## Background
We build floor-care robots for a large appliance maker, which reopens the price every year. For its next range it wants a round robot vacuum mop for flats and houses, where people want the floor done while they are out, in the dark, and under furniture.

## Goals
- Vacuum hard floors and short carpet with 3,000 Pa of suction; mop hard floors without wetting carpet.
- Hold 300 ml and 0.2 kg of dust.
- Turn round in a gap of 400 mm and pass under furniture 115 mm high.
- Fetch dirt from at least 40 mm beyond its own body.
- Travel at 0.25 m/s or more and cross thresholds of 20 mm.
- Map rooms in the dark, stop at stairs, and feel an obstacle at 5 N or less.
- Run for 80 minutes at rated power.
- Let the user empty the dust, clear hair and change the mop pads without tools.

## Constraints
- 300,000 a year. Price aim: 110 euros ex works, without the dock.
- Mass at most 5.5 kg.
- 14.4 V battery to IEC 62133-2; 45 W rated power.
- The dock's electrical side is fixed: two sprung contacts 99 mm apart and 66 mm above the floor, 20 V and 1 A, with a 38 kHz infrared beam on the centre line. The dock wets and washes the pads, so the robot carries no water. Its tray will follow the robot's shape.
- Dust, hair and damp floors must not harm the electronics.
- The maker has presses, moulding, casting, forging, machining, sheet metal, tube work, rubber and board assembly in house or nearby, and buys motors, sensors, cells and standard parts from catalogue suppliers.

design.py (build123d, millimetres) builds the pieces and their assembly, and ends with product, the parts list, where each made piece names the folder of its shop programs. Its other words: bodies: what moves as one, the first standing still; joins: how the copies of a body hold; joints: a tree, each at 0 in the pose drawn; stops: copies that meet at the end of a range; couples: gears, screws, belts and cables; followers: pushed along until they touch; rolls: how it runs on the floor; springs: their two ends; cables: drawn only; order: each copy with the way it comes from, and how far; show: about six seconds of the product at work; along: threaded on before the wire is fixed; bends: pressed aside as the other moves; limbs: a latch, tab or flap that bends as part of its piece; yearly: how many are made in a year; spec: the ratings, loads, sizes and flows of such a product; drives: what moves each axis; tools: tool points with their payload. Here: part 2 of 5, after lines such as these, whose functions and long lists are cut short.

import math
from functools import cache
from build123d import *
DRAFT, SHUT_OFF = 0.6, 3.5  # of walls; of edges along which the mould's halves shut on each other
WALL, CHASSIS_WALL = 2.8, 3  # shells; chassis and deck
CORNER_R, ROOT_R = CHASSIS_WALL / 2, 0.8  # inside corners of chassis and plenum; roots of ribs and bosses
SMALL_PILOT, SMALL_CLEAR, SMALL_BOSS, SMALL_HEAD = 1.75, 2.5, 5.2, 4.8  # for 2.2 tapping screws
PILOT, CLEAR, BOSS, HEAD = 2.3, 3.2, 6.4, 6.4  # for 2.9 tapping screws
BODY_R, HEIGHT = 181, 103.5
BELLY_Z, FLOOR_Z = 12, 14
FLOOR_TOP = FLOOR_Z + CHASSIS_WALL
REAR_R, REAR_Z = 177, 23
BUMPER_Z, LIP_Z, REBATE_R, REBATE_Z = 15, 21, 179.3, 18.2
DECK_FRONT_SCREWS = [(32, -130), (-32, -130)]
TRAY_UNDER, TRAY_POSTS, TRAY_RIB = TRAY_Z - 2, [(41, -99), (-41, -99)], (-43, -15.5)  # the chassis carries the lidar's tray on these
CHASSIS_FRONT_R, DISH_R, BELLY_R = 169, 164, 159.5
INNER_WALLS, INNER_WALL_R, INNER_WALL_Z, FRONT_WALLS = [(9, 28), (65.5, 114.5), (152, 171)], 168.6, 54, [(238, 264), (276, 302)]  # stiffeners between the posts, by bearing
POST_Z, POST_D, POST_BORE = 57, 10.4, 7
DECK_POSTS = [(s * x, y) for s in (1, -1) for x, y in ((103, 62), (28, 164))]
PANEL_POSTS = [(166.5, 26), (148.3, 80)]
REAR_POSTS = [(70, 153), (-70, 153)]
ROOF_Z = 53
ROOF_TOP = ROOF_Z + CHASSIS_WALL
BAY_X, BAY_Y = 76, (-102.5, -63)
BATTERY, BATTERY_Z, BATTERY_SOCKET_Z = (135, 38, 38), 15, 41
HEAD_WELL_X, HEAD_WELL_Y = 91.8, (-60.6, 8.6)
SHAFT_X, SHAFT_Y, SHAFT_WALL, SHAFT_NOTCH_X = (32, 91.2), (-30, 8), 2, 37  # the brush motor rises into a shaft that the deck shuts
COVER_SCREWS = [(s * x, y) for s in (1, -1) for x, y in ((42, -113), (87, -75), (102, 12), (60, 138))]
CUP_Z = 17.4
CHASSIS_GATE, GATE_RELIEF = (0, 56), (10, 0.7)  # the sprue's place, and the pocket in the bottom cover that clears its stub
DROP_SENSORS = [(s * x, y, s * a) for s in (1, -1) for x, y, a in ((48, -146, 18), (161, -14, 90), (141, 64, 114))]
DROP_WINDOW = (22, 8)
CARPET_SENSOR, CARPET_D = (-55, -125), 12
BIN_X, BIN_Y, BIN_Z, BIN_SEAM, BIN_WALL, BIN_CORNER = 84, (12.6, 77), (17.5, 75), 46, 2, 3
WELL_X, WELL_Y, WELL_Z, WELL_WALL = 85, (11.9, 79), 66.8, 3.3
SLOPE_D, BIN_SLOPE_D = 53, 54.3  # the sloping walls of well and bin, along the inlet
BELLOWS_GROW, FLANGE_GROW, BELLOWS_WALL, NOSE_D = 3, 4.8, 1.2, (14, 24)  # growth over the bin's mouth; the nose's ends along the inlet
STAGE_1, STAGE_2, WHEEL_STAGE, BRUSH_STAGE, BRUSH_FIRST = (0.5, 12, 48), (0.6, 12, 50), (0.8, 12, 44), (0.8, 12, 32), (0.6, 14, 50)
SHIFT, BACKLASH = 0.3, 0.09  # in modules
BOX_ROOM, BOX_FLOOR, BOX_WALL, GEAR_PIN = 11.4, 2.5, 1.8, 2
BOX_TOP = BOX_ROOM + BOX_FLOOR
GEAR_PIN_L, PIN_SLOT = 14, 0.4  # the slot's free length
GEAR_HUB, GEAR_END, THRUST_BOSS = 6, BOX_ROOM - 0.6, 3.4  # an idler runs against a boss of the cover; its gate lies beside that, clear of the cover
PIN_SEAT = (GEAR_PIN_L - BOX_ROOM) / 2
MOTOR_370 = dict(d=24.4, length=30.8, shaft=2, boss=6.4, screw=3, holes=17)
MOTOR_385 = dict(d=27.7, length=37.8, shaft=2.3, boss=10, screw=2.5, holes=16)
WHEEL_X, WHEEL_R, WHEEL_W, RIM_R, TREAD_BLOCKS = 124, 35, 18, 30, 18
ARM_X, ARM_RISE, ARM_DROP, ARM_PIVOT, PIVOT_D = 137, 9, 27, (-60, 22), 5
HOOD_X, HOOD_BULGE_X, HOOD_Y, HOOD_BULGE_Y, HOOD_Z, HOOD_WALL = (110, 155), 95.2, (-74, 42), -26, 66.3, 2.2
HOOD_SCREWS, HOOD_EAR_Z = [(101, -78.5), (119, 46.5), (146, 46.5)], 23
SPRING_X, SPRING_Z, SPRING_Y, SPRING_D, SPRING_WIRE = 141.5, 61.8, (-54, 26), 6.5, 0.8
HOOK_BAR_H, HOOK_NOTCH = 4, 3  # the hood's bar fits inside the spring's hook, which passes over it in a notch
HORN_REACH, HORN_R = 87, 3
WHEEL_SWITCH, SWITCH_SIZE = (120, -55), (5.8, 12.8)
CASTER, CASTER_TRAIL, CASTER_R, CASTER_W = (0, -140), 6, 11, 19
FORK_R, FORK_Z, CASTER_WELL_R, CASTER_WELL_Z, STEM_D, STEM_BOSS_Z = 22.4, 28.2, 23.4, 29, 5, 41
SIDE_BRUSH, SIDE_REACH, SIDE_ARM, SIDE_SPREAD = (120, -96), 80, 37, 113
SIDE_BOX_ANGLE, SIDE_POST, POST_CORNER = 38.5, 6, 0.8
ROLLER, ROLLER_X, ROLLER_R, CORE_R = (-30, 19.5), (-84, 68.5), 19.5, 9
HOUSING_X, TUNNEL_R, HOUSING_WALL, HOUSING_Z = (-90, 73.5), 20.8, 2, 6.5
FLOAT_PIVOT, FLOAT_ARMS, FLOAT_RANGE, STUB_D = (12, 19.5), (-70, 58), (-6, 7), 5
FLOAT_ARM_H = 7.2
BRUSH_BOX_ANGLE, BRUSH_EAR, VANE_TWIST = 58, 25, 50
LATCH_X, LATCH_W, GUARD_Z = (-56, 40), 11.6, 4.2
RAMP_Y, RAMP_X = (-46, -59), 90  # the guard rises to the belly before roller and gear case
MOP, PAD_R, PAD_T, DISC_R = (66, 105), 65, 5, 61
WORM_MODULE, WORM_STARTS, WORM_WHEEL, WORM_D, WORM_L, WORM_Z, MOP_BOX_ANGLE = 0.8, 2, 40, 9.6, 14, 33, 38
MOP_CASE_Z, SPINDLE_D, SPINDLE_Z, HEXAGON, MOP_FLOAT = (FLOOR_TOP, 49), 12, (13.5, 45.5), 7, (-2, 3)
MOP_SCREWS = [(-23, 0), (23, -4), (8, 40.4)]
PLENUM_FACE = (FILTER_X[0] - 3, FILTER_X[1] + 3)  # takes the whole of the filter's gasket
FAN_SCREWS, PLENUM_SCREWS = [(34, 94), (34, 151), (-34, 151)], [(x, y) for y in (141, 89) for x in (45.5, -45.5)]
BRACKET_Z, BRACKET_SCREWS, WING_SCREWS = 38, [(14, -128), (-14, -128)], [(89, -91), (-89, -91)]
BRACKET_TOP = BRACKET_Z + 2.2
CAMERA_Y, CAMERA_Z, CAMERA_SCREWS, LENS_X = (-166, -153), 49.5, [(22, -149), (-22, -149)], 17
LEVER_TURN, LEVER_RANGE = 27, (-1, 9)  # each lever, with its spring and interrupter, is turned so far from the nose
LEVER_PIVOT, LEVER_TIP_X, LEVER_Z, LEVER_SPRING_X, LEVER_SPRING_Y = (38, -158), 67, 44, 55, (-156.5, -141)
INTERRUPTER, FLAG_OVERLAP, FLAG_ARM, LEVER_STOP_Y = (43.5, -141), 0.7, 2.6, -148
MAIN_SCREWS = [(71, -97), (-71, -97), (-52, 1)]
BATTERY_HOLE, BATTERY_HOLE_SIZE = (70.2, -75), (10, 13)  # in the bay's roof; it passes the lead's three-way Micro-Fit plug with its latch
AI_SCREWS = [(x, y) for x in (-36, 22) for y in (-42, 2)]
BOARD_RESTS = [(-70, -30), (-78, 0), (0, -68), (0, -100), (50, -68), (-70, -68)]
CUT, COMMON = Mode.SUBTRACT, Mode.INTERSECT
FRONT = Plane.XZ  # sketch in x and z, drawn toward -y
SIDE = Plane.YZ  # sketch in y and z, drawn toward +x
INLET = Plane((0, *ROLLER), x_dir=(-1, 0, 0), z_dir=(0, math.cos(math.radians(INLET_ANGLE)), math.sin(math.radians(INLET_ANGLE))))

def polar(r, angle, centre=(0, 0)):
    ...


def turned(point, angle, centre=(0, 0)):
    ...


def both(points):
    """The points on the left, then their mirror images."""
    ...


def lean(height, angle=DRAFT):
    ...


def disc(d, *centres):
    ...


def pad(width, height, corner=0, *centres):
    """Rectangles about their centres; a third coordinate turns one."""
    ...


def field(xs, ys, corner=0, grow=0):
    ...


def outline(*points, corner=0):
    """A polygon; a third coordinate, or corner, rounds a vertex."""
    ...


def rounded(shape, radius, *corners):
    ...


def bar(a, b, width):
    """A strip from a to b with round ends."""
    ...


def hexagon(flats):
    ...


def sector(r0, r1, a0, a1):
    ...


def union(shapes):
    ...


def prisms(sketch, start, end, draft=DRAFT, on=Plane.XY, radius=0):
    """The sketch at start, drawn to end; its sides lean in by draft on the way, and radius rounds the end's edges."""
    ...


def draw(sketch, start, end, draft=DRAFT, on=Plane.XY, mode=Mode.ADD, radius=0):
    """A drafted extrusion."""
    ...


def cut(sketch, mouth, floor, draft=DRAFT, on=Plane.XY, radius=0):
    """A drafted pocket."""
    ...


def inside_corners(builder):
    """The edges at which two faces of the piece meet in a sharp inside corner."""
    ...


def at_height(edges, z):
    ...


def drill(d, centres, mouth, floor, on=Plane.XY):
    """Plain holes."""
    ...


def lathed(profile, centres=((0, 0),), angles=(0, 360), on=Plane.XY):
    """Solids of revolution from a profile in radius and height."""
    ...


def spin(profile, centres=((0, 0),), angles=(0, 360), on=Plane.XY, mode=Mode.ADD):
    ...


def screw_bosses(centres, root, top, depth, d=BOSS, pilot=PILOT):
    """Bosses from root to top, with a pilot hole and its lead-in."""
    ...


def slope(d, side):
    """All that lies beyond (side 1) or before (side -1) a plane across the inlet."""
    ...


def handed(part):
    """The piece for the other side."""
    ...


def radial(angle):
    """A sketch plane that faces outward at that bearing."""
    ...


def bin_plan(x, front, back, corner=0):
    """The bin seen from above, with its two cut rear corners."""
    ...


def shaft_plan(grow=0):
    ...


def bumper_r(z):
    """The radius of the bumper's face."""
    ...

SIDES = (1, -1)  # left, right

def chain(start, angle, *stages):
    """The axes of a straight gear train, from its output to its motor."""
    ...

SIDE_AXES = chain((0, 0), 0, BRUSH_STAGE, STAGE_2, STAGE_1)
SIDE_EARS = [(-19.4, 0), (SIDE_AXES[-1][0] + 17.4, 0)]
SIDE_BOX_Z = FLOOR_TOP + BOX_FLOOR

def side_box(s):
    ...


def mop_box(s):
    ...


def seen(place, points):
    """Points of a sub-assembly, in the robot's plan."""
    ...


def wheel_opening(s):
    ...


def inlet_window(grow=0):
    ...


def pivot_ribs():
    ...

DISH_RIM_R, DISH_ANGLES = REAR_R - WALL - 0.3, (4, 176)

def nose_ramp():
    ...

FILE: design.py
def make_chassis():
    posts = DECK_POSTS + both(PANEL_POSTS) + REAR_POSTS
    rim_r = DISH_RIM_R
    well_back = WELL_Y[1] + WELL_WALL
    y, z = FLOAT_PIVOT
    wall = CHASSIS_WALL
    with BuildPart() as chassis:
        draw(disc(2 * CHASSIS_FRONT_R) & field((-166.4, 166.4), (-BODY_R, 12)), FLOOR_Z, FLOOR_TOP, 0)
        spin([(0, FLOOR_Z), (DISH_R, FLOOR_Z), (rim_r, REAR_Z + 0.5), (rim_r - 0.03, REAR_Z + 3), (rim_r - 1.2, REAR_Z + 3), (DISH_R - 1, FLOOR_TOP), (0, FLOOR_TOP)], angles=DISH_ANGLES)
        # battery bay, brush well, bin well, caster well and posts
        bays = field((-BAY_X, BAY_X), (BAY_Y[0], -50), 4, wall) + field((-HEAD_WELL_X, HEAD_WELL_X), HEAD_WELL_Y, 4, wall)
        bin_well = bin_plan(WELL_X + WELL_WALL, WELL_Y[0] - WELL_WALL, well_back, 5)
        waists = both([(BAY_X + wall, HEAD_WELL_Y[0] - wall), (WELL_X + WELL_WALL, HEAD_WELL_Y[1] + wall)])
        draw(rounded(bays + bin_well + field((-WELL_X, WELL_X), (0, 20), 0, WELL_WALL), CORNER_R + 0.3, *waists), FLOOR_TOP, ROOF_TOP, radius=wall)
        draw(disc(2 * (CASTER_WELL_R + WALL), CASTER), FLOOR_TOP, CASTER_WELL_Z + wall, radius=wall)
        fillet(at_height(inside_corners(chassis), FLOOR_TOP), CORNER_R)
        draw(bin_well, FLOOR_TOP, WELL_Z)
        for s in SIDES:  # the wheel hoods stand close beside the brush well
            cut(field((s * (HEAD_WELL_X + wall + 0.2), s * HOOD_X[0]), (HOOD_Y[0], HOOD_BULGE_Y + 0.5)), FLOOR_TOP + 2, FLOOR_TOP, 0)
        draw(shaft_plan(SHAFT_WALL), ROOF_Z, WELL_Z)
        for plan, foot in ((bin_well, FLOOR_TOP), (shaft_plan(SHAFT_WALL), ROOF_Z)):  # coves, where these stand on the roof
            with BuildPart() as cove:
                draw(disc(2 * BODY_R), ROOF_Z, ROOF_TOP, 0)
                draw(plan, foot, WELL_Z)
                fillet(at_height(inside_corners(cove), ROOF_TOP), CORNER_R)
                draw(field((4 - WELL_X, WELL_X - 4), (BAY_Y[1], WELL_Y[0])), ROOF_TOP - 1, WELL_Z - 1, 0, mode=COMMON)
        with BuildPart():
            draw(disc(POST_D, *posts), FLOOR_Z + 1, POST_Z)
            draw(union([sector(INNER_WALL_R - wall, INNER_WALL_R, *angles) for angles in INNER_WALLS]), INNER_WALL_Z, FLOOR_Z + 1, -DRAFT)
            spin([(DISH_R - 0.5, FLOOR_Z), (rim_r + 2, FLOOR_Z), (rim_r + 2, REAR_Z + 3)], mode=CUT)
        fillet(inside_corners(chassis).filter_by(lambda edge: edge.length > 30 and edge.center().Y > 0 and math.hypot(edge.center().X, edge.center().Y) > BELLY_R), ROOT_R)
        draw(union([sector(INNER_WALL_R - wall, INNER_WALL_R, *angles) for angles in FRONT_WALLS]), BRACKET_Z, FLOOR_TOP, -DRAFT)
        draw(disc(POST_D, *DECK_FRONT_SCREWS), FLOOR_TOP, POST_Z - 7)
        draw(disc(13, *COVER_SCREWS), FLOOR_TOP, CUP_Z + WALL)
        with BuildPart(mode=CUT) as well:
            draw(bin_plan(WELL_X, WELL_Y[0], WELL_Y[1], 3), FLOOR_TOP, WELL_Z + 1, -DRAFT)
            add(slope(SLOPE_D, -1), mode=CUT)
            incline = well.faces().filter_by(INLET)[0].edges()
            fillet(incline - incline.sort_by(Axis.Z)[-1:] + at_height(well.edges(), FLOOR_TOP), CORNER_R)
        with BuildPart(mode=CUT) as eaves:
            draw(field((-WELL_X, WELL_X), (0, 40)), FLOOR_Z, ROOF_Z)
            add(slope(SLOPE_D - wall, 1), mode=CUT)
            incline = eaves.faces().filter_by(INLET)[0].edges()
            fillet(incline - at_height(incline, FLOOR_Z), CORNER_R)
        cut(field((-BAY_X, BAY_X), BAY_Y, 2) + field((-HEAD_WELL_X, HEAD_WELL_X), HEAD_WELL_Y, 2), FLOOR_Z, ROOF_Z, radius=CORNER_R)
        cut(field((SHAFT_X[0], HEAD_WELL_X), (SHAFT_Y[0], HEAD_WELL_Y[1]), 2), FLOOR_Z, ROOF_Z)
        cut(disc(2 * CASTER_WELL_R, CASTER), FLOOR_Z, CASTER_WELL_Z, radius=CORNER_R)
        cut(disc(POST_BORE, *posts), FLOOR_Z, POST_Z - WALL)
        cut(disc(POST_BORE, *DECK_FRONT_SCREWS), FLOOR_Z, POST_Z - 7 - WALL)
        cut(disc(9.3, *COVER_SCREWS), FLOOR_Z, CUP_Z)
        # forks for the brush head's stubs, and its upper stop
        with BuildPart():
            draw(pad(2, 11, 0, *[(x, y + 1) for x in pivot_ribs()]), FLOOR_Z + 0.4, ROOF_Z, -DRAFT)
            add(slope(SLOPE_D - 1, 1), mode=CUT)
            draw(outline((y - 2.8, FLOOR_Z), (y + 2.8, FLOOR_Z), (y + 2.6, z + 2.6, 2.5), (y - 2.6, z + 2.6, 2.5)), -WELL_X, WELL_X, 0, SIDE, CUT)
        draw(pad(2.2, 12, 0, (LATCH_X[0], ROLLER[0])), ROOF_Z, turned(ROLLER, FLOAT_RANGE[0], FLOAT_PIVOT)[1] + TUNNEL_R + HOUSING_WALL)
        # bosses
        mop_screws = [p for s in SIDES for p in seen(mop_box(s), [(s * x, y) for x, y in MOP_SCREWS])]
        side_screws = [p for s in SIDES for p in seen(side_box(s), SIDE_EARS)]
        draw(disc(10, CASTER), CASTER_WELL_Z + 1, STEM_BOSS_Z)
        draw(disc(BOSS, *COVER_SCREWS), CUP_Z + 1, CUP_Z + 8.6)
        draw(disc(CARPET_D + 4, CARPET_SENSOR), FLOOR_TOP, FLOOR_TOP + 3, 0)
        screw_bosses(both(HOOD_SCREWS) + PLENUM_SCREWS, FLOOR_TOP - 0.5, HOOD_EAR_Z, 7.8)
        screw_bosses(BRACKET_SCREWS, CASTER_WELL_Z + 1, BRACKET_Z, 7.9)
        screw_bosses(WING_SCREWS, FLOOR_TOP - 0.5, BRACKET_Z, 16)
        screw_bosses(DECK_FRONT_SCREWS, POST_Z - 8, POST_Z, 10)
        screw_bosses(mop_screws, FLOOR_TOP - 0.5, WORM_Z - 2, 9, SMALL_BOSS - 0.6, SMALL_PILOT)
        screw_bosses(side_screws, FLOOR_TOP - 0.5, SIDE_BOX_Z + BOX_ROOM - 2, 9, SMALL_BOSS - 0.6, SMALL_PILOT)
        draw(disc(SMALL_BOSS, *MAIN_SCREWS, *AI_SCREWS), ROOF_Z, ROOF_Z - 3)  # keep the screws' tips covered
        screw_bosses(MAIN_SCREWS + AI_SCREWS, ROOF_TOP - 0.5, POST_Z, 5.5, SMALL_BOSS, SMALL_PILOT)
        draw(pad(1.8, 4, 0, *both([(HOOD_X[1] + 1.4, ARM_PIVOT[0] + 1)])), FLOOR_TOP, ARM_PIVOT[1] + 2)  # the arms' pivots are shut in between these and the brush well
        draw(disc(3, *BOARD_RESTS), ROOF_TOP, POST_Z, 0)
        draw(disc(6.4, *TRAY_POSTS) - disc(3, *TRAY_POSTS) + pad(2.2, 10, 0, TRAY_RIB), ROOF_TOP, TRAY_UNDER)
        roots = at_height(inside_corners(chassis), FLOOR_TOP)
        fillet(roots.filter_by(lambda edge: edge.is_closed or edge.length > 70 and edge.radius < INNER_WALL_R), ROOT_R)
        draw(disc(6, *both([(60, BIN_SEAM)])), FLOOR_TOP, BIN_Z[0], 0)  # the bin stands on these
        # openings
        floor_holes = [wheel_opening(1), wheel_opening(-1), pad(*DROP_WINDOW, 0, *DROP_SENSORS), disc(14.4, *both([SIDE_BRUSH])), disc(SPINDLE_D + 2, *both([MOP])), disc(CARPET_D + 0.1, CARPET_SENSOR)]
        cut(union(floor_holes), FLOOR_Z, FLOOR_TOP + 3, 0)
        cut(pad(*BATTERY_HOLE_SIZE, 2, BATTERY_HOLE), ROOF_Z - CORNER_R, ROOF_TOP, 0)
        draw(shaft_plan(), ROOF_Z, WELL_Z, -DRAFT, mode=CUT)
        cut(pad(3.4, 3 * SHAFT_WALL, 0, (SHAFT_NOTCH_X, SHAFT_Y[0])), WELL_Z, WELL_Z - 2.4, 0)  # for the motor's lead
        add(nose_ramp(), mode=CUT)
        cut(inlet_window(BELLOWS_GROW + 0.1), SLOPE_D + 1, SLOPE_D - wall - 1, 0, INLET)
        draw(field(PLENUM_FACE, (WELL_Y[1] - 2, well_back + 2), grow=0.2), FLOOR_TOP, WELL_Z + 1, -DRAFT, mode=CUT)  # gap for the plenum's face
        drill(STEM_D + 0.2, [CASTER], CASTER_WELL_Z, STEM_BOSS_Z)
        drill(CLEAR, posts, POST_Z - 5, POST_Z)
        drill(PILOT, COVER_SCREWS, CUP_Z, CUP_Z + 9)
    return chassis.part


def make_bottom_cover():
    y, z = FLOAT_PIVOT
    drop = math.radians(FLOAT_RANGE[1])
    stop = y - (z - FLOAT_ARM_H / 2 / math.cos(drop) - FLOOR_Z) / math.tan(drop)  # the brush head's arms come down on two tongues
    head = field((-HEAD_WELL_X, HEAD_WELL_X), (HEAD_WELL_Y[0] + 0.6, y - 5), 3) - [field((x - 6, x + 6), (stop, y), 1.5) for x in FLOAT_ARMS]
    notches = [bar(p, (p[0] * 1.2, p[1] * 1.2), 15) for p in both([SIDE_BRUSH])] + [bar(CASTER, (0, -BODY_R), 2 * CASTER_WELL_R)]
    notches += [field((s * (WHEEL_X - WHEEL_W / 2 - 2), s * BODY_R), (-48, 39), 4) for s in SIDES]
    notches += [pad(DROP_WINDOW[0] + 4, DROP_WINDOW[1] + 8, 2, (x * 1.02, y * 1.02, a)) for x, y, a in DROP_SENSORS]
    with BuildPart() as cover:
        draw(disc(2 * BELLY_R) - head - notches - disc(CARPET_D + 1, CARPET_SENSOR) - disc(SPINDLE_D + 4, *both([MOP])), BELLY_Z, FLOOR_Z, 0)
        spin([(BELLY_R - 4, BELLY_Z), (BELLY_R + 1, BELLY_Z), (BELLY_R + 1, BELLY_Z + 1.6)], mode=CUT)  # the edge rides up a threshold
        draw(disc(9, *COVER_SCREWS), FLOOR_Z, CUP_Z)
        cut(disc(HEAD, *COVER_SCREWS), BELLY_Z, CUP_Z - 1.8)
        drill(CLEAR, COVER_SCREWS, BELLY_Z, CUP_Z)
        cut(disc(GATE_RELIEF[0], CHASSIS_GATE), FLOOR_Z, FLOOR_Z - GATE_RELIEF[1], 45)
        draw(pad(2.4, 4.6, 0, *[(x, y) for x in pivot_ribs()]), FLOOR_Z, z - STUB_D / 2 - 0.1, 0)  # keepers under the brush head's stubs
        draw(pad(1.6, BATTERY[1] - 4, 0, *both([(BATTERY[0] / 2 + 1, sum(BAY_Y) / 2)])), FLOOR_Z, FLOOR_Z + 6)  # ribs at the battery's ends
    return cover.part


def make_battery_pad():
    with BuildPart() as foam:
        draw(pad(BATTERY[0] - 15, BATTERY[1] - 8, 3), 0, 1.5, 0)
    return foam.part


# ---------------------------------------------------------------- front bracket and bumper levers


LEVER_STATIONS = [Rot(0, 0, s * LEVER_TURN) for s in SIDES]


def at_levers(point):
    """A point of the left lever's station, on both sides of the robot."""
    return both([turned(point, LEVER_TURN)])


def station_pads(width, depth, point):
    return pad(width, depth, 0, *[(*p, s * LEVER_TURN) for s, p in zip(SIDES, at_levers(point))])


def make_front_bracket():
    """A plate for the camera, with two wings that lie on the chassis's front walls and carry the levers."""
    seat_x, seat_y = LEVER_SPRING_X, LEVER_SPRING_Y[1]
    stop_x = turned((LEVER_PIVOT[0] + FLAG_ARM / 2, LEVER_STOP_Y + 1.5), LEVER_RANGE[0], LEVER_PIVOT)[0]
    middle = outline((-58, -170), (58, -170), (34, -137, 6), (21, -137, 3), (21, -122, 4), (-21, -122, 4), (-21, -137, 3), (-34, -137, 6))
    station = LEVER_STATIONS[0] * outline((24, -170), (61, -170), (61, -136, 3), (32, -136, 3), (32, -158, 4)) + bar(at_levers((seat_x - 6, seat_y + 2))[0], WING_SCREWS[0], 9)
    wings = sector(INNER_WALL_R - 5, BODY_R, 270 - LEVER_TURN - 12, 270 + LEVER_TURN + 12)
    plan = disc(2 * INNER_WALL_R) & (middle + wings + station + mirror(station, Plane.YZ, mode=Mode.PRIVATE)) & field((-BODY_R, BODY_R), (0.3 - INNER_WALL_R, 0))  # with a flat for the gate
    with BuildPart() as bracket:
        draw(plan - disc(12, CASTER) - station_pads(5.1, 7.7, INTERRUPTER), BRACKET_Z, BRACKET_TOP, 0)
        screw_bosses(at_levers(LEVER_PIVOT), BRACKET_TOP - 0.5, LEVER_Z + 3.3, 8.2, 5.6)
        draw(station_pads(10, 7, (seat_x, seat_y - 1.5)) - station_pads(6.4, 7, (seat_x, seat_y - 3.5)), BRACKET_TOP, LEVER_Z + 3.5)
        draw(station_pads(2.4, 3, (stop_x + 1.2, LEVER_STOP_Y)), BRACKET_TOP, LEVER_Z - 1, 0)  # a lever that the bumper leaves rests here, so that the other one centres it
        draw(disc(SMALL_BOSS, *CAMERA_SCREWS), BRACKET_Z, BRACKET_Z - 3, 0)
        drill(SMALL_PILOT, CAMERA_SCREWS, BRACKET_TOP, BRACKET_Z - 3)
        drill(CLEAR, BRACKET_SCREWS + WING_SCREWS, BRACKET_TOP, BRACKET_Z)
    return bracket.part


@cache
def make_left_lever():
    reach = bumper_r(LEVER_Z + 3) - WALL - 2.52
    tip = (LEVER_TIP_X, -math.sqrt(reach**2 - LEVER_TIP_X**2))
    x, y = LEVER_PIVOT
    seat = LEVER_SPRING_Y[0]
    with BuildPart() as lever:
        plan = disc(9.4, LEVER_PIVOT) + bar(LEVER_PIVOT, tip, 3) + disc(5, tip) + field((LEVER_SPRING_X - 3.4, LEVER_SPRING_X + 3.4), (seat - 2, seat)) + field((x - FLAG_ARM / 2, x + FLAG_ARM / 2), (y, INTERRUPTER[1] + 0.6))
        draw(plan, LEVER_Z - 3, LEVER_Z + 3, 0)
        draw(disc(8, LEVER_PIVOT), LEVER_Z - 3, BRACKET_TOP + 0.1, 0)
        draw(field((x, INTERRUPTER[0] + FLAG_OVERLAP), (INTERRUPTER[1] - 0.6, INTERRUPTER[1] + 0.6)), LEVER_Z - 1.2, LEVER_Z + 3, 0)  # flag in the light beam
        draw(disc(3.6, (LEVER_SPRING_X, LEVER_Z)), -seat, -seat - 3, 5, FRONT)
        drill(5.95, [LEVER_PIVOT], LEVER_Z + 3, BRACKET_TOP)
        drill(2, [tip], LEVER_Z + 3, BRACKET_TOP)
    return lever.part


def make_right_lever():
    return handed(make_left_lever())


def coil(outer, wire, length):
    with BuildPart() as spring:
        draw(disc(outer) - disc(outer - 2 * wire), 0, length, 0)
    return spring.part


LEVER_SPRING = (6, 0.5, LEVER_SPRING_Y[1] - LEVER_SPRING_Y[0])  # outside, wire, fitted length


def make_lever_spring():
    return coil(*LEVER_SPRING)


# ---------------------------------------------------------------- caster

FORK_BOSS_Z, CHEEK_X, CHEEK_Z = 2 * CASTER_R + 1.8, (CASTER_W / 2 + 0.4, 19), 5
FORK_RIM_Z, SKID_Y = BUMPER_Z, (-17, -4)


def make_caster_fork():
    with BuildPart() as fork:
        draw(disc(2 * FORK_R), FORK_RIM_Z, FORK_Z)
        cut(disc(2 * FORK_R - 3.8), FORK_RIM_Z, FORK_Z - 2.2)
        cheeks = both([(sum(CHEEK_X) / 2, CASTER_TRAIL)])
        width = CHEEK_X[1] - CHEEK_X[0]
        draw(pad(width, 10, 1.5, *cheeks), FORK_Z - 2, CHEEK_Z)
        with BuildPart():  # skids that lift the roller onto a threshold
            draw(pad(2, 20.5, 0, *both([(CHEEK_X[0] + 2.6, -7.25)])), FORK_Z - 2, CHEEK_Z)
            draw(outline((-FORK_R, CHEEK_Z), (SKID_Y[1], CHEEK_Z), (SKID_Y[0], FORK_RIM_Z), (-FORK_R, FORK_RIM_Z)), -FORK_R, FORK_R, 0, SIDE, CUT)
        cut(pad(width - 3.8, 6.4, 0.5, *cheeks), CHEEK_Z, FORK_Z - 2.2)
        draw(disc(9.4), FORK_BOSS_Z, CASTER_WELL_Z, 0)
        drill(STEM_D - 0.04, [(0, 0)], FORK_BOSS_Z, CASTER_WELL_Z)
        drill(2.96, [(CASTER_TRAIL, CASTER_R)], -FORK_R, FORK_R, SIDE)
    return fork.part


def make_caster_roller():
    half = CASTER_W / 2
    with BuildPart() as roller:
        with BuildSketch(Plane.XZ):
            with BuildLine():
                ThreePointArc((CASTER_R - 2, -half), (CASTER_R, 0), (CASTER_R - 2, half))
                Polyline((CASTER_R - 2, half), (7.3, half), (7.1, 1), (4, 1), (3.8, half), (1.68, half), (1.58, 0), (1.68, -half), (3.8, -half), (4, -1), (7.1, -1), (7.3, -half), (CASTER_R - 2, -half))
            make_face()
        revolve(axis=Axis.Z)
    return roller.part


STEM_HEAD, STEM_LENGTH = (8, 1.5), STEM_BOSS_Z + 2.4 - FORK_BOSS_Z
STEM_GROOVE = (4, STEM_BOSS_Z + 0.1 - FORK_BOSS_Z, STEM_BOSS_Z + 0.85 - FORK_BOSS_Z)  # for a DIN 6799 4 clip


def make_caster_stem():
    r, (head, thick), (groove, low, high) = STEM_D / 2, STEM_HEAD, STEM_GROOVE
    with BuildPart() as stem:
        spin([(0, -thick), (head / 2, -thick, 0.4), (head / 2, 0), (r, 0), (r, low), (groove / 2, low), (groove / 2, high), (r, high), (r, STEM_LENGTH - 0.4), (r - 0.4, STEM_LENGTH), (0, STEM_LENGTH)])
    return stem.part


# ---------------------------------------------------------------- gears

PRESSURE = math.radians(20)
LAYER_1, LAYER_2 = (0.5, 6), (6.4, 10.4)  # the two planes of mesh above a gear case's floor
GEAR_BORE = GEAR_PIN + 0.2


def tip_radius(module, count, shift):
    return module * (count / 2 + 1 + shift)


def teeth(module, count, shift, backlash=BACKLASH):
    """An involute outline with a tooth on the x axis."""
    base, tip = module * count / 2 * math.cos(PRESSURE), tip_radius(module, count, shift)
    root = tip - 2.25 * module
    involute = lambda a: math.tan(a) - a
    half = lambda r: math.degrees((math.pi / 2 + 2 * shift * math.tan(PRESSURE) - backlash) / count + involute(PRESSURE) - involute(math.acos(min(1, base / r))))
    foot, step, edges = max(base, root), 360 / count, []
    for k in range(count):
        at = lambda r, side, turn=0: (*polar(r, (k + turn) * step + side * half(r)), 0)
        for side in (-1, 1):
            edges.append(Edge.make_three_point_arc(at(foot, side), at(0.6 * foot + 0.4 * tip, side), at(tip, side)))
            if root < base:
                edges.append(Edge.make_line(at(root, side), at(foot, side)))
        edges += [Edge.make_line(at(tip, -1), at(tip, 1)), Edge.make_line(at(root, 1), at(root, -1, 1))]
    face = Face(Wire(edges))
    return face if face.normal_at().Z > 0 else -face


def pinion_teeth(stage):
    return teeth(stage[0], stage[1], SHIFT)


def wheel_teeth(stage):
    return teeth(stage[0], stage[2], -SHIFT)


def room_radius(stage):
    return tip_radius(stage[0], stage[2], -SHIFT) + 0.7


def dish(stage, hub, mouth, floor):
    """Cores a wheel out between hub and rim."""
    cut(disc(2 * (room_radius(stage) - 0.7 - 4.6 * stage[0])) - disc(hub), mouth, floor, 3)


def phases(axes, stages, first=0):
    """The angle at which each gear of a train meshes, from its output to its motor."""
    out = [first]
    for a, b, (_, pinion, wheel) in zip(axes, axes[1:], stages):
        toward = math.degrees(math.atan2(b[1] - a[1], b[0] - a[0]))
        out.append(toward + 180 - 180 / pinion - (out[-1] - toward) * wheel / pinion)
    return out


def flatted(d, flat):
    """A shaft's section with one flat."""
    return disc(d) & field((-d, d / 2 - flat), (-d, d))


def make_motor_pinion():
    with BuildPart() as pinion:
        draw(pinion_teeth(STAGE_1), LAYER_1[0], LAYER_1[1] - 0.6, 0)
        cut(flatted(MOTOR_370["shaft"] - 0.04, 0.4), 0, LAYER_1[1], 0)
    return pinion.part


def make_brush_pinion():
    with BuildPart() as pinion:
        draw(pinion_teeth(BRUSH_FIRST), LAYER_2[0] - 0.4, LAYER_2[1] + 0.5, 0)
        cut(flatted(MOTOR_385["shaft"] - 0.04, 0.4), 0, BOX_ROOM, 0)
    return pinion.part


def make_first_gear():
    top = LAYER_1[0] + 4.2
    with BuildPart() as gear:
        draw(wheel_teeth(STAGE_1), LAYER_1[0] + 0.2, top, 0)
        dish(STAGE_1, GEAR_HUB, LAYER_1[0] + 0.2, top - 2)
        draw(pinion_teeth(STAGE_2), top, GEAR_END, 0)
        draw(disc(4.6), 0.15, top, 0)
        drill(GEAR_BORE, [(0, 0)], 0, BOX_ROOM)
    return gear.part


def make_second_gear():
    with BuildPart() as gear:
        draw(wheel_teeth(STAGE_2), *LAYER_2, 0)
        dish(STAGE_2, GEAR_HUB, LAYER_2[1], LAYER_2[0] + 2)
        draw(pinion_teeth(WHEEL_STAGE), LAYER_1[0] - 0.1, LAYER_2[0], 0)
        draw(disc(5), 0.15, LAYER_2[0], 0)
        draw(disc(GEAR_HUB), LAYER_2[1], GEAR_END, 0)
        drill(GEAR_BORE, [(0, 0)], 0, BOX_ROOM)
    return gear.part


AXLE_D, AXLE_HEXAGON, AXLE_END = 10, 8, -15  # the axle suits a 6800 bearing


def make_wheel_gear(stock=0):
    """The casting has stock on its journal."""
    r = AXLE_D / 2 + 0.004 + stock
    with BuildPart() as gear:
        draw(wheel_teeth(WHEEL_STAGE), *LAYER_1)
        dish(WHEEL_STAGE, 11, LAYER_1[1], LAYER_1[0] + 2.5)
        spin([(0, -5), (r - 0.3, -5), (r, -4.6), (r + stock / 3, 0), (6.2, 0), (6.2, 1), (5.3, 1), (5.2, BOX_ROOM - 0.2), (4, BOX_ROOM - 0.2), (4, BOX_TOP - 0.5), (3.7, BOX_TOP - 0.2), (0, BOX_TOP - 0.2)])
        draw(hexagon(AXLE_HEXAGON), -5, AXLE_END)
        cut(disc(5.4), BOX_TOP, -5)
        cut(disc(PILOT + 0.2), AXLE_END, -5)
    return gear.part


POST_ROOT, POST_END = -7.2, -13.4


def make_output_gear():
    """Drives a side brush or the main brush by its square post."""
    with BuildPart() as gear:
        draw(wheel_teeth(BRUSH_STAGE), *LAYER_1, 0)
        dish(BRUSH_STAGE, 7.6, LAYER_1[1], LAYER_1[0] + 2.5)
        spin([(0, POST_ROOT), (3.7, POST_ROOT), (4.01, POST_ROOT + 0.3), (4.01, 0), (5.1, 0), (5.1, 1), (1.5, 1), (1.5, BOX_TOP - 0.5), (1.2, BOX_TOP - 0.2), (0, BOX_TOP - 0.2)])
        draw(pad(SIDE_POST, SIDE_POST, POST_CORNER), POST_ROOT, POST_END)
        cut(disc(PILOT + 0.1), POST_END, LAYER_1[1] - 2)  # for the side brush's screw
    return gear.part


def gear_rooms(axes, stages, motor_room, grow=0, blend=0):
    """A round room about each axis; blend rounds the waists between them."""
    rooms = [(c, r + grow) for c, r in zip(axes, [*map(room_radius, stages), motor_room])]
    plan = union([disc(2 * r, c) for c, r in rooms])
    waists = [(v.X, v.Y) for v in plan.vertices() if sum(abs(math.dist((v.X, v.Y), c) - r) < 0.01 for c, r in rooms) > 1]
    return rounded(plan, blend, *waists) if blend else plan


def pin_seats(axes, in_cover, on=Plane.XY):
    """The idlers' pins are pressed into the case. The cover carries their other ends and shuts them in: one in a blind hole, the next in a slot along the train."""
    if in_cover:
        first, *others = axes[1:-1]
        bearing = math.degrees(math.atan2(axes[-1][1] - first[1], axes[-1][0] - first[0]))
        slots = [bar(polar(-PIN_SLOT / 2, bearing, axis), polar(PIN_SLOT / 2, bearing, axis), GEAR_PIN + 0.02) for axis in others]
        draw(disc(THRUST_BOSS, first, *others), BOX_ROOM, GEAR_END + 0.15, 0, on)
        cut(union([disc(GEAR_PIN + 0.02, first), *slots]), GEAR_END, BOX_ROOM + PIN_SEAT + 0.15, 0, on)
    else:
        drill(GEAR_PIN - 0.02, axes[1:-1], 0, -PIN_SEAT, on)


def motor_screws(axes, motor):
    """Two holes across the line of the train."""
    angle = math.degrees(math.atan2(axes[-1][1] - axes[0][1], axes[-1][0] - axes[0][0]))
    return [polar(motor["holes"] / 2, angle + turn, axes[-1]) for turn in (90, -90)]


def motor_seat(axes, motor, start, end, on=Plane.XY):
    cut(disc(motor["boss"] + 0.15, axes[-1]) + disc(motor["screw"] + 0.25, *motor_screws(axes, motor)), start, end, 0, on)


# ---------------------------------------------------------------- drive wheels

AXLE = (0, WHEEL_R)
WHEEL_STAGES = (WHEEL_STAGE, STAGE_2, STAGE_1)
WHEEL_AXES = chain(AXLE, 180 - ARM_RISE, *WHEEL_STAGES)
ARM_SCREWS = [turned((AXLE[0] - along, AXLE[1] + up), -ARM_RISE, AXLE) for along, up in ((14, 17), (10, -19.5), (37, -15.5))]
ARM = SIDE.offset(ARM_X)
HORN = polar(HORN_REACH, ARM_DROP + math.degrees(math.asin((FLOOR_TOP + HORN_R - ARM_PIVOT[1]) / HORN_REACH)), ARM_PIVOT)
HORN_ROOT, ARM_HOOK = polar(17, 97, AXLE), (SPRING_Y[0], SPRING_Z)
PIVOT_X, PIVOT_BORE = (HOOD_BULGE_X + HOOD_WALL + 0.4, HOOD_X[1] - HOOD_WALL - 0.4), PIVOT_D + 0.2
WHEEL_SPRING = (SPRING_D, SPRING_WIRE, SPRING_Y[1] - SPRING_Y[0] - 4)


def arm_plan():
    return gear_rooms(WHEEL_AXES, WHEEL_STAGES, 12, BOX_WALL) + disc(SMALL_BOSS, *ARM_SCREWS)

@cache
def make_left_arm(drilled=True):
    inboard, outboard = (x - ARM_X for x in PIVOT_X)
    with BuildPart() as arm:
        draw(arm_plan() + bar(ARM_PIVOT, WHEEL_AXES[3], 3.4) + bar(ARM_PIVOT, ARM_SCREWS[2], 2.6), BOX_ROOM, -BOX_FLOOR, on=ARM)
        horn = bar(HORN_ROOT, HORN, 2 * HORN_R) + outline(HORN_ROOT, (HORN[0] - 2, HORN[1]), (HORN[0] - 2, AXLE[1] + 8))  # its web takes the robot's weight straight into the case
        draw(horn + bar(WHEEL_AXES[3], ARM_HOOK, 6), BOX_ROOM, BOX_ROOM - 3, 0, ARM)
        draw(disc(4, ARM_HOOK), BOX_ROOM - 3, 1.5, on=ARM)
        draw(disc(9.8, ARM_PIVOT), BOX_ROOM, inboard, on=ARM)
        draw(disc(9.2, ARM_PIVOT), BOX_ROOM, outboard, on=ARM)
        draw(disc(23.6, AXLE), -BOX_FLOOR, -6.5, on=ARM)
        cut(gear_rooms(WHEEL_AXES, WHEEL_STAGES, 12, blend=BOX_WALL), BOX_ROOM, 0, on=ARM, radius=BOX_WALL / 3)
        spin([(0, 0), (9.9, 0), (9.56, -0.4), (9.52, -5), (8, -5), (8, -6.5), (0, -6.5)], [AXLE], on=ARM, mode=CUT)  # the 6800 bearing is bonded into this seat
        motor_seat(WHEEL_AXES, MOTOR_370, 0, -BOX_FLOOR, ARM)
        pin_seats(WHEEL_AXES, False, ARM)
        cut(disc(SMALL_PILOT + 0.06, *ARM_SCREWS), BOX_ROOM, 1, on=ARM)
        for end in (inboard, outboard):
            cut(disc(PIVOT_D - 0.2, ARM_PIVOT), end, (inboard + outboard) / 2, on=ARM)
        if drilled:
            drill(PIVOT_BORE, [ARM_PIVOT], inboard, outboard, ARM)
    return arm.part


def make_right_arm(drilled=True):
    return handed(make_left_arm(drilled))


@cache
def make_left_gear_cover():
    with BuildPart() as cover:
        draw(arm_plan(), BOX_ROOM, BOX_TOP, 0, ARM)
        draw(disc(3.4, WHEEL_AXES[3]), BOX_ROOM, LAYER_1[1], on=ARM)  # keeps the pinion on its shaft
        cut(disc(8.2, AXLE) + disc(SMALL_CLEAR, *ARM_SCREWS), BOX_ROOM, BOX_TOP, 0, ARM)
        pin_seats(WHEEL_AXES, True, ARM)
        drill(SMALL_BOSS + 0.6, ARM_SCREWS, BOX_TOP, BOX_TOP - 1, ARM)
    return cover.part


def make_right_gear_cover():
    return handed(make_left_gear_cover())


def hood_plan(inset=0):
    (inner, outer), (front, back) = HOOD_X, HOOD_Y
    return outline((HOOD_BULGE_X + inset, front + inset, 4 - inset), (outer - inset, front + inset, 8 - inset), (outer - inset, back - inset, 4 - inset), (inner + inset, back - inset, 4 - inset),
                   (inner + inset, HOOD_BULGE_Y - inset, 1.5 + inset), (HOOD_BULGE_X + inset, HOOD_BULGE_Y - inset, 4 - inset))


def hood_ears(grow=0, s=1):
    return union([bar((s * x, y), (s * x, y - math.copysign(5, y)), 7 + 2 * grow) for x, y in HOOD_SCREWS])


@cache
def make_left_hood():
    under = HOOD_Z - HOOD_WALL
    bar_y, bar_top = (SPRING_Y[1] - 2, SPRING_Y[1] - 2 + HOOD_WALL), under + 0.2
    spring_slot = outline((SPRING_X - 4.2, SPRING_Y[0] - 6), (ARM_X + BOX_ROOM + 1, SPRING_Y[0] - 6), (ARM_X + BOX_ROOM + 1, -30), (SPRING_X + 3.8, -30), (SPRING_X + 3.8, SPRING_Y[1] - 2), (SPRING_X - 4.2, SPRING_Y[1] - 2))
    with BuildPart() as hood:
        draw(hood_plan(), FLOOR_TOP, HOOD_Z)
        draw(hood_ears(), HOOD_EAR_Z, HOOD_EAR_Z + HOOD_WALL, 0)
        cut(hood_plan(HOOD_WALL), FLOOR_TOP, under, radius=HOOD_WALL / 2)
        draw(field((SPRING_X + 4.2, HOOD_X[1] - 2), (HORN[0] - 4, HORN[0] + 4)), under, HORN[1] + HORN_R, 0)  # upper stop
        draw(pad(SWITCH_SIZE[0] + 3.2, SWITCH_SIZE[1] + 3.2, 1, WHEEL_SWITCH), under, under - 2, 0)
        draw(field((SPRING_X - 4, SPRING_X + 4), bar_y), under, bar_top - HOOK_BAR_H, 0)  # bar for the spring's hook
        cut(field((SPRING_X - HOOK_NOTCH / 2, SPRING_X + HOOK_NOTCH / 2), bar_y), HOOD_Z, bar_top, 0)
        windows = [pad(WHEEL_W + 3, 46, 2, (WHEEL_X, 0)), spring_slot, pad(5, 5, 1, (SPRING_X, bar_y[1] + 2.5)), field((HOOD_BULGE_X + 3, 109), (-66, -33), 2),
                   pad(SWITCH_SIZE[0] + 0.15, SWITCH_SIZE[1] + 0.15, 0, WHEEL_SWITCH)]
        cut(union(windows), HOOD_Z, SPRING_Z - 1, 0)
        drill(CLEAR, HOOD_SCREWS, HOOD_EAR_Z, HOOD_EAR_Z + HOOD_WALL)
        drill(PIVOT_D - 0.04, [ARM_PIVOT], HOOD_BULGE_X - 1, HOOD_X[1] + 1, SIDE)
    return hood.part


def make_right_hood():
    return handed(make_left_hood())


def make_wheel_spring():
    return coil(*WHEEL_SPRING)


def rim_profile():
    """The rim under the tyre, with a bead that keys the two; z runs outboard from the wheel's middle."""
    half = WHEEL_W / 2
    return [(RIM_R - 0.15, -half), (RIM_R, -1.2), (RIM_R + 1, -1), (RIM_R + 1, 1), (RIM_R, 1.2), (RIM_R - 0.15, half)]


HUB_FACE = ARM_X - 5 - WHEEL_X
HUB_FLOOR = ARM_X + AXLE_END - WHEEL_X


def make_wheel():
    half = WHEEL_W / 2
    with BuildPart() as wheel:
        spin([(HEAD / 2 + 0.1, -half), *rim_profile(), (RIM_R - 2.2, half), (RIM_R - 2.5, WALL - half, WALL / 2), (6.6, WALL - half, WALL / 2), (6.3, HUB_FACE), (CLEAR / 2, HUB_FACE), (CLEAR / 2, HUB_FLOOR - 2.2), (HEAD / 2, HUB_FLOOR - 2.2)])
        draw(union([bar(polar(6.2, a), polar(RIM_R - 1.6, a), 1.6) for a in range(0, 360, 60)]), WALL - half, 4)
        cut(hexagon(AXLE_HEXAGON + 0.06), HUB_FACE, HUB_FLOOR)
    return wheel.part


def make_tyre():
    half, base = WHEEL_W / 2, WHEEL_R - 2
    with BuildPart() as tyre:
        spin([*rim_profile(), (base - 0.2, half), (base, 1.2), (WHEEL_R, 1), (WHEEL_R, -1), (base, -1.2), (base - 0.2, -half)])
        step = 360 / TREAD_BLOCKS
        for side, offset in ((1, 0), (-1, step / 2)):
            block = lathed([(base - 1, side * 1), (WHEEL_R - 0.1, side * 1), (WHEEL_R - 0.3, side * (half - 1.2)), (base - 0.6, side * (half - 0.2)), (base - 1, side * (half - 0.2))], angles=(0, 0.6 * step))[0]
            add([block.rotate(Axis.Z, offset + k * step) for k in range(TREAD_BLOCKS)])
    return tyre.part


ENCODER_TAB = (16, 18)  # width, and reach from the shaft


def encoder_plan():
    return disc(MOTOR_370["d"] - 0.4) + field((-ENCODER_TAB[0] / 2, ENCODER_TAB[0] / 2), (0, ENCODER_TAB[1]))


def make_encoder_board():
    with BuildPart() as board:
        draw(encoder_plan() - disc(MOTOR_370["boss"] + 0.4), 0, 1, 0)
    return board.part


# ---------------------------------------------------------------- side brushes

SIDE_STAGES = (BRUSH_STAGE, STAGE_2, STAGE_1)
SIDE_HUB_Z, SIDE_HUB_R, SIDE_RIM_Z, SIDE_ARM_Z, TUFT_ROOT = (3.7, SIDE_BOX_Z + POST_ROOT - 0.05), 5.6, 10.8, 6.5, (2.4, 6)
SIDE_FLANGE_Z, SUNK_HEAD = (5.2, 6.4), (5.5, 1.7)


def side_box_plan(grow=BOX_WALL):
    return gear_rooms(SIDE_AXES, SIDE_STAGES, 12, grow, 1.5 * BOX_WALL - grow)


def make_side_gear_case():
    with BuildPart() as case:
        draw(side_box_plan(), BOX_ROOM, -BOX_FLOOR, radius=BOX_FLOOR)
        draw(bar(*SIDE_EARS, 6.4), BOX_ROOM, BOX_ROOM - 2, 0)
        draw(disc(14.2), -BOX_FLOOR, POST_ROOT + 0.1)  # its end takes the hub's thrust
        cut(side_box_plan(0), BOX_ROOM, 0, radius=BOX_WALL / 2)
        cut(disc(8.2) + disc(SMALL_CLEAR, *SIDE_EARS), BOX_ROOM, POST_ROOT, 0)
        pin_seats(SIDE_AXES, False)
    return case.part


def make_side_gear_lid():
    with BuildPart() as lid:
        draw(side_box_plan() + bar(*SIDE_EARS, 6.4), BOX_ROOM, BOX_TOP, 0)
        cut(disc(3.2) + disc(SMALL_CLEAR, *SIDE_EARS), BOX_ROOM, BOX_TOP, 0)
        pin_seats(SIDE_AXES, True)
        motor_seat(SIDE_AXES, MOTOR_370, BOX_ROOM, BOX_TOP)
    return lid.part


@cache
def make_side_hub():
    """The hard core of a side brush: a square socket, a countersunk screw, and a hexagon flange that keys it into the rubber."""
    (low, high), (head, sunk), r = SIDE_HUB_Z, SUNK_HEAD, SIDE_HUB_R
    with BuildPart() as hub:
        spin([(CLEAR / 2, high), (CLEAR / 2, low + sunk - 0.15), (head / 2, low + 0.4), (head / 2, low), (r - 0.05, low), (r, SIDE_FLANGE_Z[0]), (r - 0.1, high)])
        draw(hexagon(17) - disc(2 * r - 1), *SIDE_FLANGE_Z, 0)
        cut(pad(SIDE_POST + 0.1, SIDE_POST + 0.1, POST_CORNER), high, SIDE_BOX_Z + POST_END)
    return hub.part


def make_side_brush(holes=True):
    low, core = SIDE_HUB_Z[0], SIDE_HUB_R - 0.5
    with BuildPart() as brush:
        spin([(core, low), (9, low, 6), (15, SIDE_ARM_Z - 0.6), (15, SIDE_ARM_Z), (14.7, SIDE_RIM_Z), (12.6, SIDE_RIM_Z), (12.4, SIDE_ARM_Z + 1), (core, SIDE_ARM_Z + 1)])
        for angle in (SIDE_SPREAD / 2, -SIDE_SPREAD / 2):
            draw(disc(4.8, (0, SIDE_ARM_Z)), 13, SIDE_ARM, 0.6, radial(angle))
            if holes:
                drill(TUFT_ROOT[0], [(0, SIDE_ARM_Z)], SIDE_ARM, SIDE_ARM - TUFT_ROOT[1], radial(angle))
        add(make_side_hub(), mode=CUT)
    return brush.part


def make_tuft():
    """Bristles that fan out from the arm's end and sweep down to the floor."""
    strands, spread, root = 11, 7.5, TUFT_ROOT[0] / 2
    waist, edge = SIDE_ARM + 14, []
    for k in range(strands):
        y = spread * (2 * k / (strands - 1) - 1)
        reach = SIDE_REACH - abs(y) / 9 - k % 2
        edge += [(reach, y - 0.55), (reach, y + 0.55)] + [(waist, (y + spread / (strands - 1)) * 0.3)] * (k < strands - 1)
    with BuildPart() as tuft:
        draw(outline((SIDE_ARM, -root + 0.3), (waist, -3.2), *edge, (waist, 3.2), (SIDE_ARM, root - 0.3)), 0, 10, 0)
        draw(outline((SIDE_ARM, SIDE_ARM_Z + 0.7), (SIDE_ARM, SIDE_ARM_Z - 0.7), (waist, 2.2, 20), (SIDE_REACH + 1, 0.1), (SIDE_REACH + 1, 1.2), (waist, 3.8, 20)), -12, 12, 0, FRONT, COMMON)
        draw(disc(2 * root - 0.04, (0, SIDE_ARM_Z)), SIDE_ARM - TUFT_ROOT[1] + 0.8, SIDE_ARM + 0.2, 0, SIDE)
    return tuft.part


# ---------------------------------------------------------------- main brush

BRUSH_STAGES = (BRUSH_STAGE, BRUSH_FIRST)
BRUSH_AXES = chain(ROLLER, BRUSH_BOX_ANGLE, *BRUSH_STAGES)
BRUSH_BOX = SIDE.offset(HOUSING_X[1] + BOX_FLOOR)
BRUSH_EARS = [(ROLLER[0] + s * BRUSH_EAR, ROLLER[1]) for s in SIDES]
BRUSH_BOX_SCREW = polar(14.2, 160, BRUSH_AXES[2])
CAP_SQUARE, END_FLANGE, SPIGOT = 13, 2, 9
TUBE_X = (ROLLER_X[0] + END_FLANGE, ROLLER_X[1] - END_FLANGE)
SLEEVE_R, SLEEVE_L = CORE_R + 2, (TUBE_X[1] - TUBE_X[0]) / 2
LIP_Y, LIP_SIZE = ROLLER[0] + TUNNEL_R - 1.1, (ROLLER_X[1] - ROLLER_X[0] - 6, HOUSING_Z - 0.5, 1.5)


def arch(r, foot, flare):
    """An arch about the roller's axis whose legs flare toward foot."""
    y, z = ROLLER
    return (disc(2 * r, ROLLER) & field((y - r, y + r), (z, z + r))) + outline((y - r, z), (y + r, z), (y + r + flare, foot), (y - r - flare, foot))


def ramp_z(y):
    """The height of the guard's underside on its ramp."""
    return GUARD_Z + (BELLY_Z - GUARD_Z) * (y - RAMP_Y[0]) / (RAMP_Y[1] - RAMP_Y[0])


def under_ramp(lift):
    """All that lies under the ramp, raised by lift."""
    foot, tip = RAMP_Y[0], RAMP_Y[1] - 2
    return prisms(outline((foot, GUARD_Z + lift), (tip, ramp_z(tip) + lift), (tip, 0), (foot, 0)), -RAMP_X - 2, RAMP_X + 2, 0, SIDE)


def end_notches():
    """Openings in the housing's ends: for the bearing cap, and for the drive."""
    (y, z), half = ROLLER, CAP_SQUARE / 2 + 0.1
    square = outline((y - half, z + half), (y + half, z + half), (y + half + 0.25, HOUSING_Z), (y - half - 0.25, HOUSING_Z))
    return prisms(square, HOUSING_X[0] - 1, HOUSING_X[0] + 4, 0, SIDE) + prisms(arch(10.3, HOUSING_Z, lean(z - HOUSING_Z)), HOUSING_X[1] + 1, HOUSING_X[1] - 4, 0, SIDE)


def housing_inlet():
    return prisms(inlet_window(1.6), 30, 12, 0, INLET)


def make_brush_housing():
    y, z = ROLLER
    outer, leg = TUNNEL_R + HOUSING_WALL, lean(z - HOUSING_Z)
    ends = (HOUSING_X[0], HOUSING_X[1] - 0.2)
    with BuildPart() as housing:
        draw(disc(2 * outer, ROLLER), -100, 100, 0, SIDE)
        draw(field(ends, (y - 40, y + 40)), z, 50, mode=COMMON)
        draw(field(ends, (y - outer, y + outer)), z, HOUSING_Z)
        arms = pad(3, FLOAT_PIVOT[0] + 4 - y - TUNNEL_R, 0, *[(x, (FLOAT_PIVOT[0] + 4 + y + TUNNEL_R) / 2) for x in FLOAT_ARMS])
        add(prisms(arms, z, z + FLOAT_ARM_H / 2) + prisms(arms, z, z - FLOAT_ARM_H / 2))
        for x in FLOAT_ARMS:
            draw(disc(STUB_D, FLOAT_PIVOT), x, x + math.copysign(6, x), 0, SIDE)
        draw(disc(BOSS, *BRUSH_EARS), HOUSING_X[1] - 10, HOUSING_X[1], 0, SIDE)
        draw(pad(12, 2 * outer + 2, 0, *[(x, y) for x in LATCH_X]), z, z - 2, 0)  # ledges for the guard's latches
        add(under_ramp(HOUSING_Z - GUARD_Z), mode=CUT)
        with BuildPart(mode=CUT) as tunnel:
            draw(arch(TUNNEL_R, HOUSING_Z, leg), *HOUSING_X, 0, SIDE)
            draw(field((HOUSING_X[0] + 2, HOUSING_X[1] - 2), (y - 40, y + 40)), HOUSING_Z, 50, mode=COMMON)
            fillet(tunnel.edges().filter_by(Axis.X, reverse=True) - at_height(tunnel.edges(), HOUSING_Z), HOUSING_WALL / 2)
        add(end_notches(), mode=CUT)
        add(housing_inlet(), mode=CUT)
        drill(PILOT, BRUSH_EARS, HOUSING_X[1], HOUSING_X[1] - 8, SIDE)
    return housing.part


def brush_box_plan():
    """Its foot is flat, and lies above the guard's skid."""
    plan = gear_rooms(BRUSH_AXES, BRUSH_STAGES, 11.5, BOX_WALL) + bar(*BRUSH_EARS, 3) + disc(BOSS + 0.4, *BRUSH_EARS) + disc(SMALL_BOSS, BRUSH_BOX_SCREW)
    return plan & field((-80, 40), (GUARD_Z + 0.2, 80))


def make_brush_gear_case():
    with BuildPart() as case:
        draw(brush_box_plan(), BOX_ROOM, -BOX_FLOOR, on=BRUSH_BOX)
        draw(disc(20.2, ROLLER), -BOX_FLOOR, -6.4, on=BRUSH_BOX)
        cut(gear_rooms(BRUSH_AXES, BRUSH_STAGES, 11.5) & field((-80, 40), (GUARD_Z + 1.45, 80)), BOX_ROOM, 0, on=BRUSH_BOX)
        spin([(0, 0), (8.4, 0), (8.06, -0.4), (8.02, -5), (6.5, -5), (6.5, -6.4), (0, -6.4)], [ROLLER], on=BRUSH_BOX, mode=CUT)  # the 688 bearing is bonded into this seat
        motor_seat(BRUSH_AXES, MOTOR_385, 0, -BOX_FLOOR, BRUSH_BOX)
        pin_seats(BRUSH_AXES, False, BRUSH_BOX)
        cut(disc(CLEAR + 0.3, *BRUSH_EARS), BOX_ROOM, -BOX_FLOOR, on=BRUSH_BOX)
        cut(disc(SMALL_PILOT + 0.06, BRUSH_BOX_SCREW), BOX_ROOM, 1, on=BRUSH_BOX)
    return case.part


def make_brush_gear_cover():
    with BuildPart() as cover:
        draw(brush_box_plan(), BOX_ROOM, BOX_TOP, 0, BRUSH_BOX)
        cut(disc(3.2, ROLLER) + disc(CLEAR, *BRUSH_EARS) + disc(SMALL_CLEAR, BRUSH_BOX_SCREW), BOX_ROOM, BOX_TOP, 0, BRUSH_BOX)
        pin_seats(BRUSH_AXES, True, BRUSH_BOX)
        cut(disc(BOSS + 1, *BRUSH_EARS) + disc(SMALL_BOSS + 0.6, BRUSH_BOX_SCREW), BOX_TOP, BOX_TOP - 1, 0, BRUSH_BOX)
    return cover.part


def make_roller_tube():
    with BuildPart() as tube:
        draw(disc(2 * CORE_R) - disc(2 * CORE_R - 4), 0, 2 * SLEEVE_L, 0)
    return tube.part


def roller_end():
    """A hair shield and the spigot that is bonded into the tube."""
    spin([(0, -END_FLANGE), (SLEEVE_R + 2, -END_FLANGE), (SLEEVE_R + 2, 0), (CORE_R - 2.03, 0), (CORE_R - 2.13, SPIGOT), (0, SPIGOT)])


def make_roller_drive_end():
    """Two faces of the socket drive over the post's whole length; the other two flare, so that the roller tilts out of the housing."""
    size, land = SIDE_POST + 0.1, 1.5 - END_FLANGE
    sections = [Pos(0, 0, z) * pad(size + 2 * lean(z - land, 8), size + 2 * lean(z - land, 0.55), POST_CORNER).faces()[0] for z in (land, SPIGOT)]
    with BuildPart() as end:
        roller_end()
        cut(pad(size, size, POST_CORNER), -END_FLANGE, land, 0)
        loft(sections, ruled=True, mode=CUT)
    return end.part


def make_roller_idle_end():
    with BuildPart() as end:
        roller_end()
        cut(disc(10.4) - disc(6.6), SPIGOT, 0)
        drill(2.96, [(0, 0)], -END_FLANGE, 6)
    return end.part


def twisted(section, hand):
    """The section along one sleeve; it lies as drawn half way."""
    return Solid.extrude_linear_with_rotation(section.faces()[0].rotate(Axis.Z, -hand * VANE_TWIST / 2), (0, 0, 0), (0, 0, SLEEVE_L), hand * VANE_TWIST)


DOVETAIL = ((3.1, SLEEVE_R + 0.1), (2.1, SLEEVE_R + 2))  # half width and height at the foot and the top of a bristle strip


@cache
def make_left_vanes():
    """Its outer end leads, so that the V sweeps dirt toward the inlet. Dovetail grooves anchor the bristle strips."""
    (foot, floor), (neck, top) = DOVETAIL
    lips = outline(*both([(foot + 2.1, CORE_R + 0.4)])[::-1], (neck + 1.4, top), (neck + 0.05, top), (foot + 0.05, floor - 0.02), (-foot - 0.05, floor - 0.02), (-neck - 0.05, top), (-neck - 1.4, top))
    with BuildPart() as sleeve:
        draw(disc(2 * SLEEVE_R), 0, SLEEVE_L, 0)
        add(twisted(pad(2 * ROLLER_R - 0.1, 1.6), 1))
        add([twisted(lips, 1).rotate(Axis.Z, a) for a in (0, 180)])
        drill(2 * CORE_R + 0.04, [(0, 0)], 0, SLEEVE_L)
    return sleeve.part


def make_right_vanes():
    return handed(make_left_vanes())


def bristle_row(hand):
    """Tufts on a dovetail strip that winds between the vanes."""
    tufts, (foot, top) = 11, DOVETAIL
    with BuildPart() as row:
        add(twisted(outline(foot, top, *both([top, foot])[2:]), hand))
        for k in range(tufts):
            share = (k + 0.5) / tufts
            draw(disc(3, (0, share * SLEEVE_L)), SLEEVE_R + 1.2, ROLLER_R - 0.2, -7, radial(90 + hand * VANE_TWIST * (share - 0.5)))
    return row.part


def make_left_bristles():
    return bristle_row(1)


def make_right_bristles():
    return bristle_row(-1)


def make_bearing_cap():
    """Sits in the housing's end wall; z runs toward the roller."""
    with BuildPart() as cap:
        draw(pad(CAP_SQUARE, CAP_SQUARE, 1), 2.9, -0.4)
        draw(disc(22), 2.9, 4.4, 0)
        draw(disc(10), 4.4, 5.4, 0)
        spin([(0, 5.4), (3.9, 5.4), (3.55, 5), (3.52, 2.4), (2.7, 2.4), (2.7, 1), (0, 1)], mode=CUT)  # the 683 bearing is bonded into this seat
    return cap.part


def latches(s, *section):
    """Two tapered tongues on one side of the housing; the section is measured outward from its wall, and up from the floor."""
    y, z = ROLLER
    with BuildPart(mode=Mode.PRIVATE) as tongues:
        for x in LATCH_X:
            draw(outline(*[(y + s * (TUNNEL_R + HOUSING_WALL + out), up) for out, up in section]), x - 6, x + 6, 0, SIDE)
        draw(pad(LATCH_W, 80, 0, *[(x, y) for x in LATCH_X]), HOUSING_Z, z + 3, SHUT_OFF, mode=COMMON)
    return tongues.solids()


LATCH_FOOT, LATCH_THROAT, LATCH_TIP = (1.3, HOUSING_Z), (1.15, ROLLER[1] - 0.1), (0.5, ROLLER[1] + 0.55)  # a ramp of 45 degrees, which lets go at a pull


def latch_windows(s, top):
    """Through these the mould reaches the hooks."""
    return prisms(pad(13, 2.3, 0, *[(x, ROLLER[0] + s * (TUNNEL_R + HOUSING_WALL + 0.15)) for x in LATCH_X]), GUARD_Z - 1, top, 0)


def make_brush_guard():
    (y, z), (foot, tip) = ROLLER, RAMP_Y
    wall, thick = TUNNEL_R + HOUSING_WALL, HOUSING_Z - GUARD_Z
    with BuildPart() as guard:
        draw(field((HOUSING_X[0], HOUSING_X[1] - 0.3), (foot - 4, y + wall + 4.5), 3), GUARD_Z, HOUSING_Z, 0)
        chamfer(guard.faces().sort_by(Axis.Z)[0].edges().group_by(Axis.Y)[-1], 1.2)
        for s in SIDES:
            add(latches(s, LATCH_FOOT, LATCH_THROAT, LATCH_TIP, (LATCH_TIP[0], z + 0.9), (1.5, z + 2.8), (2.5, z + 2.8), (2.9, HOUSING_Z)))
        draw(outline((foot, GUARD_Z), (foot, HOUSING_Z), (tip + 1.5, ramp_z(tip + 1.5) + thick), (tip, ramp_z(tip + 1.5) + thick), (tip, BELLY_Z)), -RAMP_X, RAMP_X, 0, SIDE)
        add(under_ramp(0), mode=CUT)
        cut(field((ROLLER_X[0] - 0.5, ROLLER_X[1] + 0.5), (foot + 0.5, y + 16), 3) + pad(LIP_SIZE[0] + 0.2, LIP_SIZE[2] - 0.1, 0, (sum(ROLLER_X) / 2, LIP_Y)), GUARD_Z, HOUSING_Z, 0)
        draw(pad(2, 10, 0, (HOUSING_X[0] + 1.3, y)), HOUSING_Z, z - CAP_SQUARE / 2 - 0.1)  # keeps the bearing cap up
        add(latch_windows(1, HOUSING_Z) + latch_windows(-1, BELLY_Z), mode=CUT)
    return guard.part


def make_guard_lip():
    with BuildPart() as lip:
        draw(pad(LIP_SIZE[0], LIP_SIZE[1], 0.5), 0, LIP_SIZE[2], 0)
    return lip.part
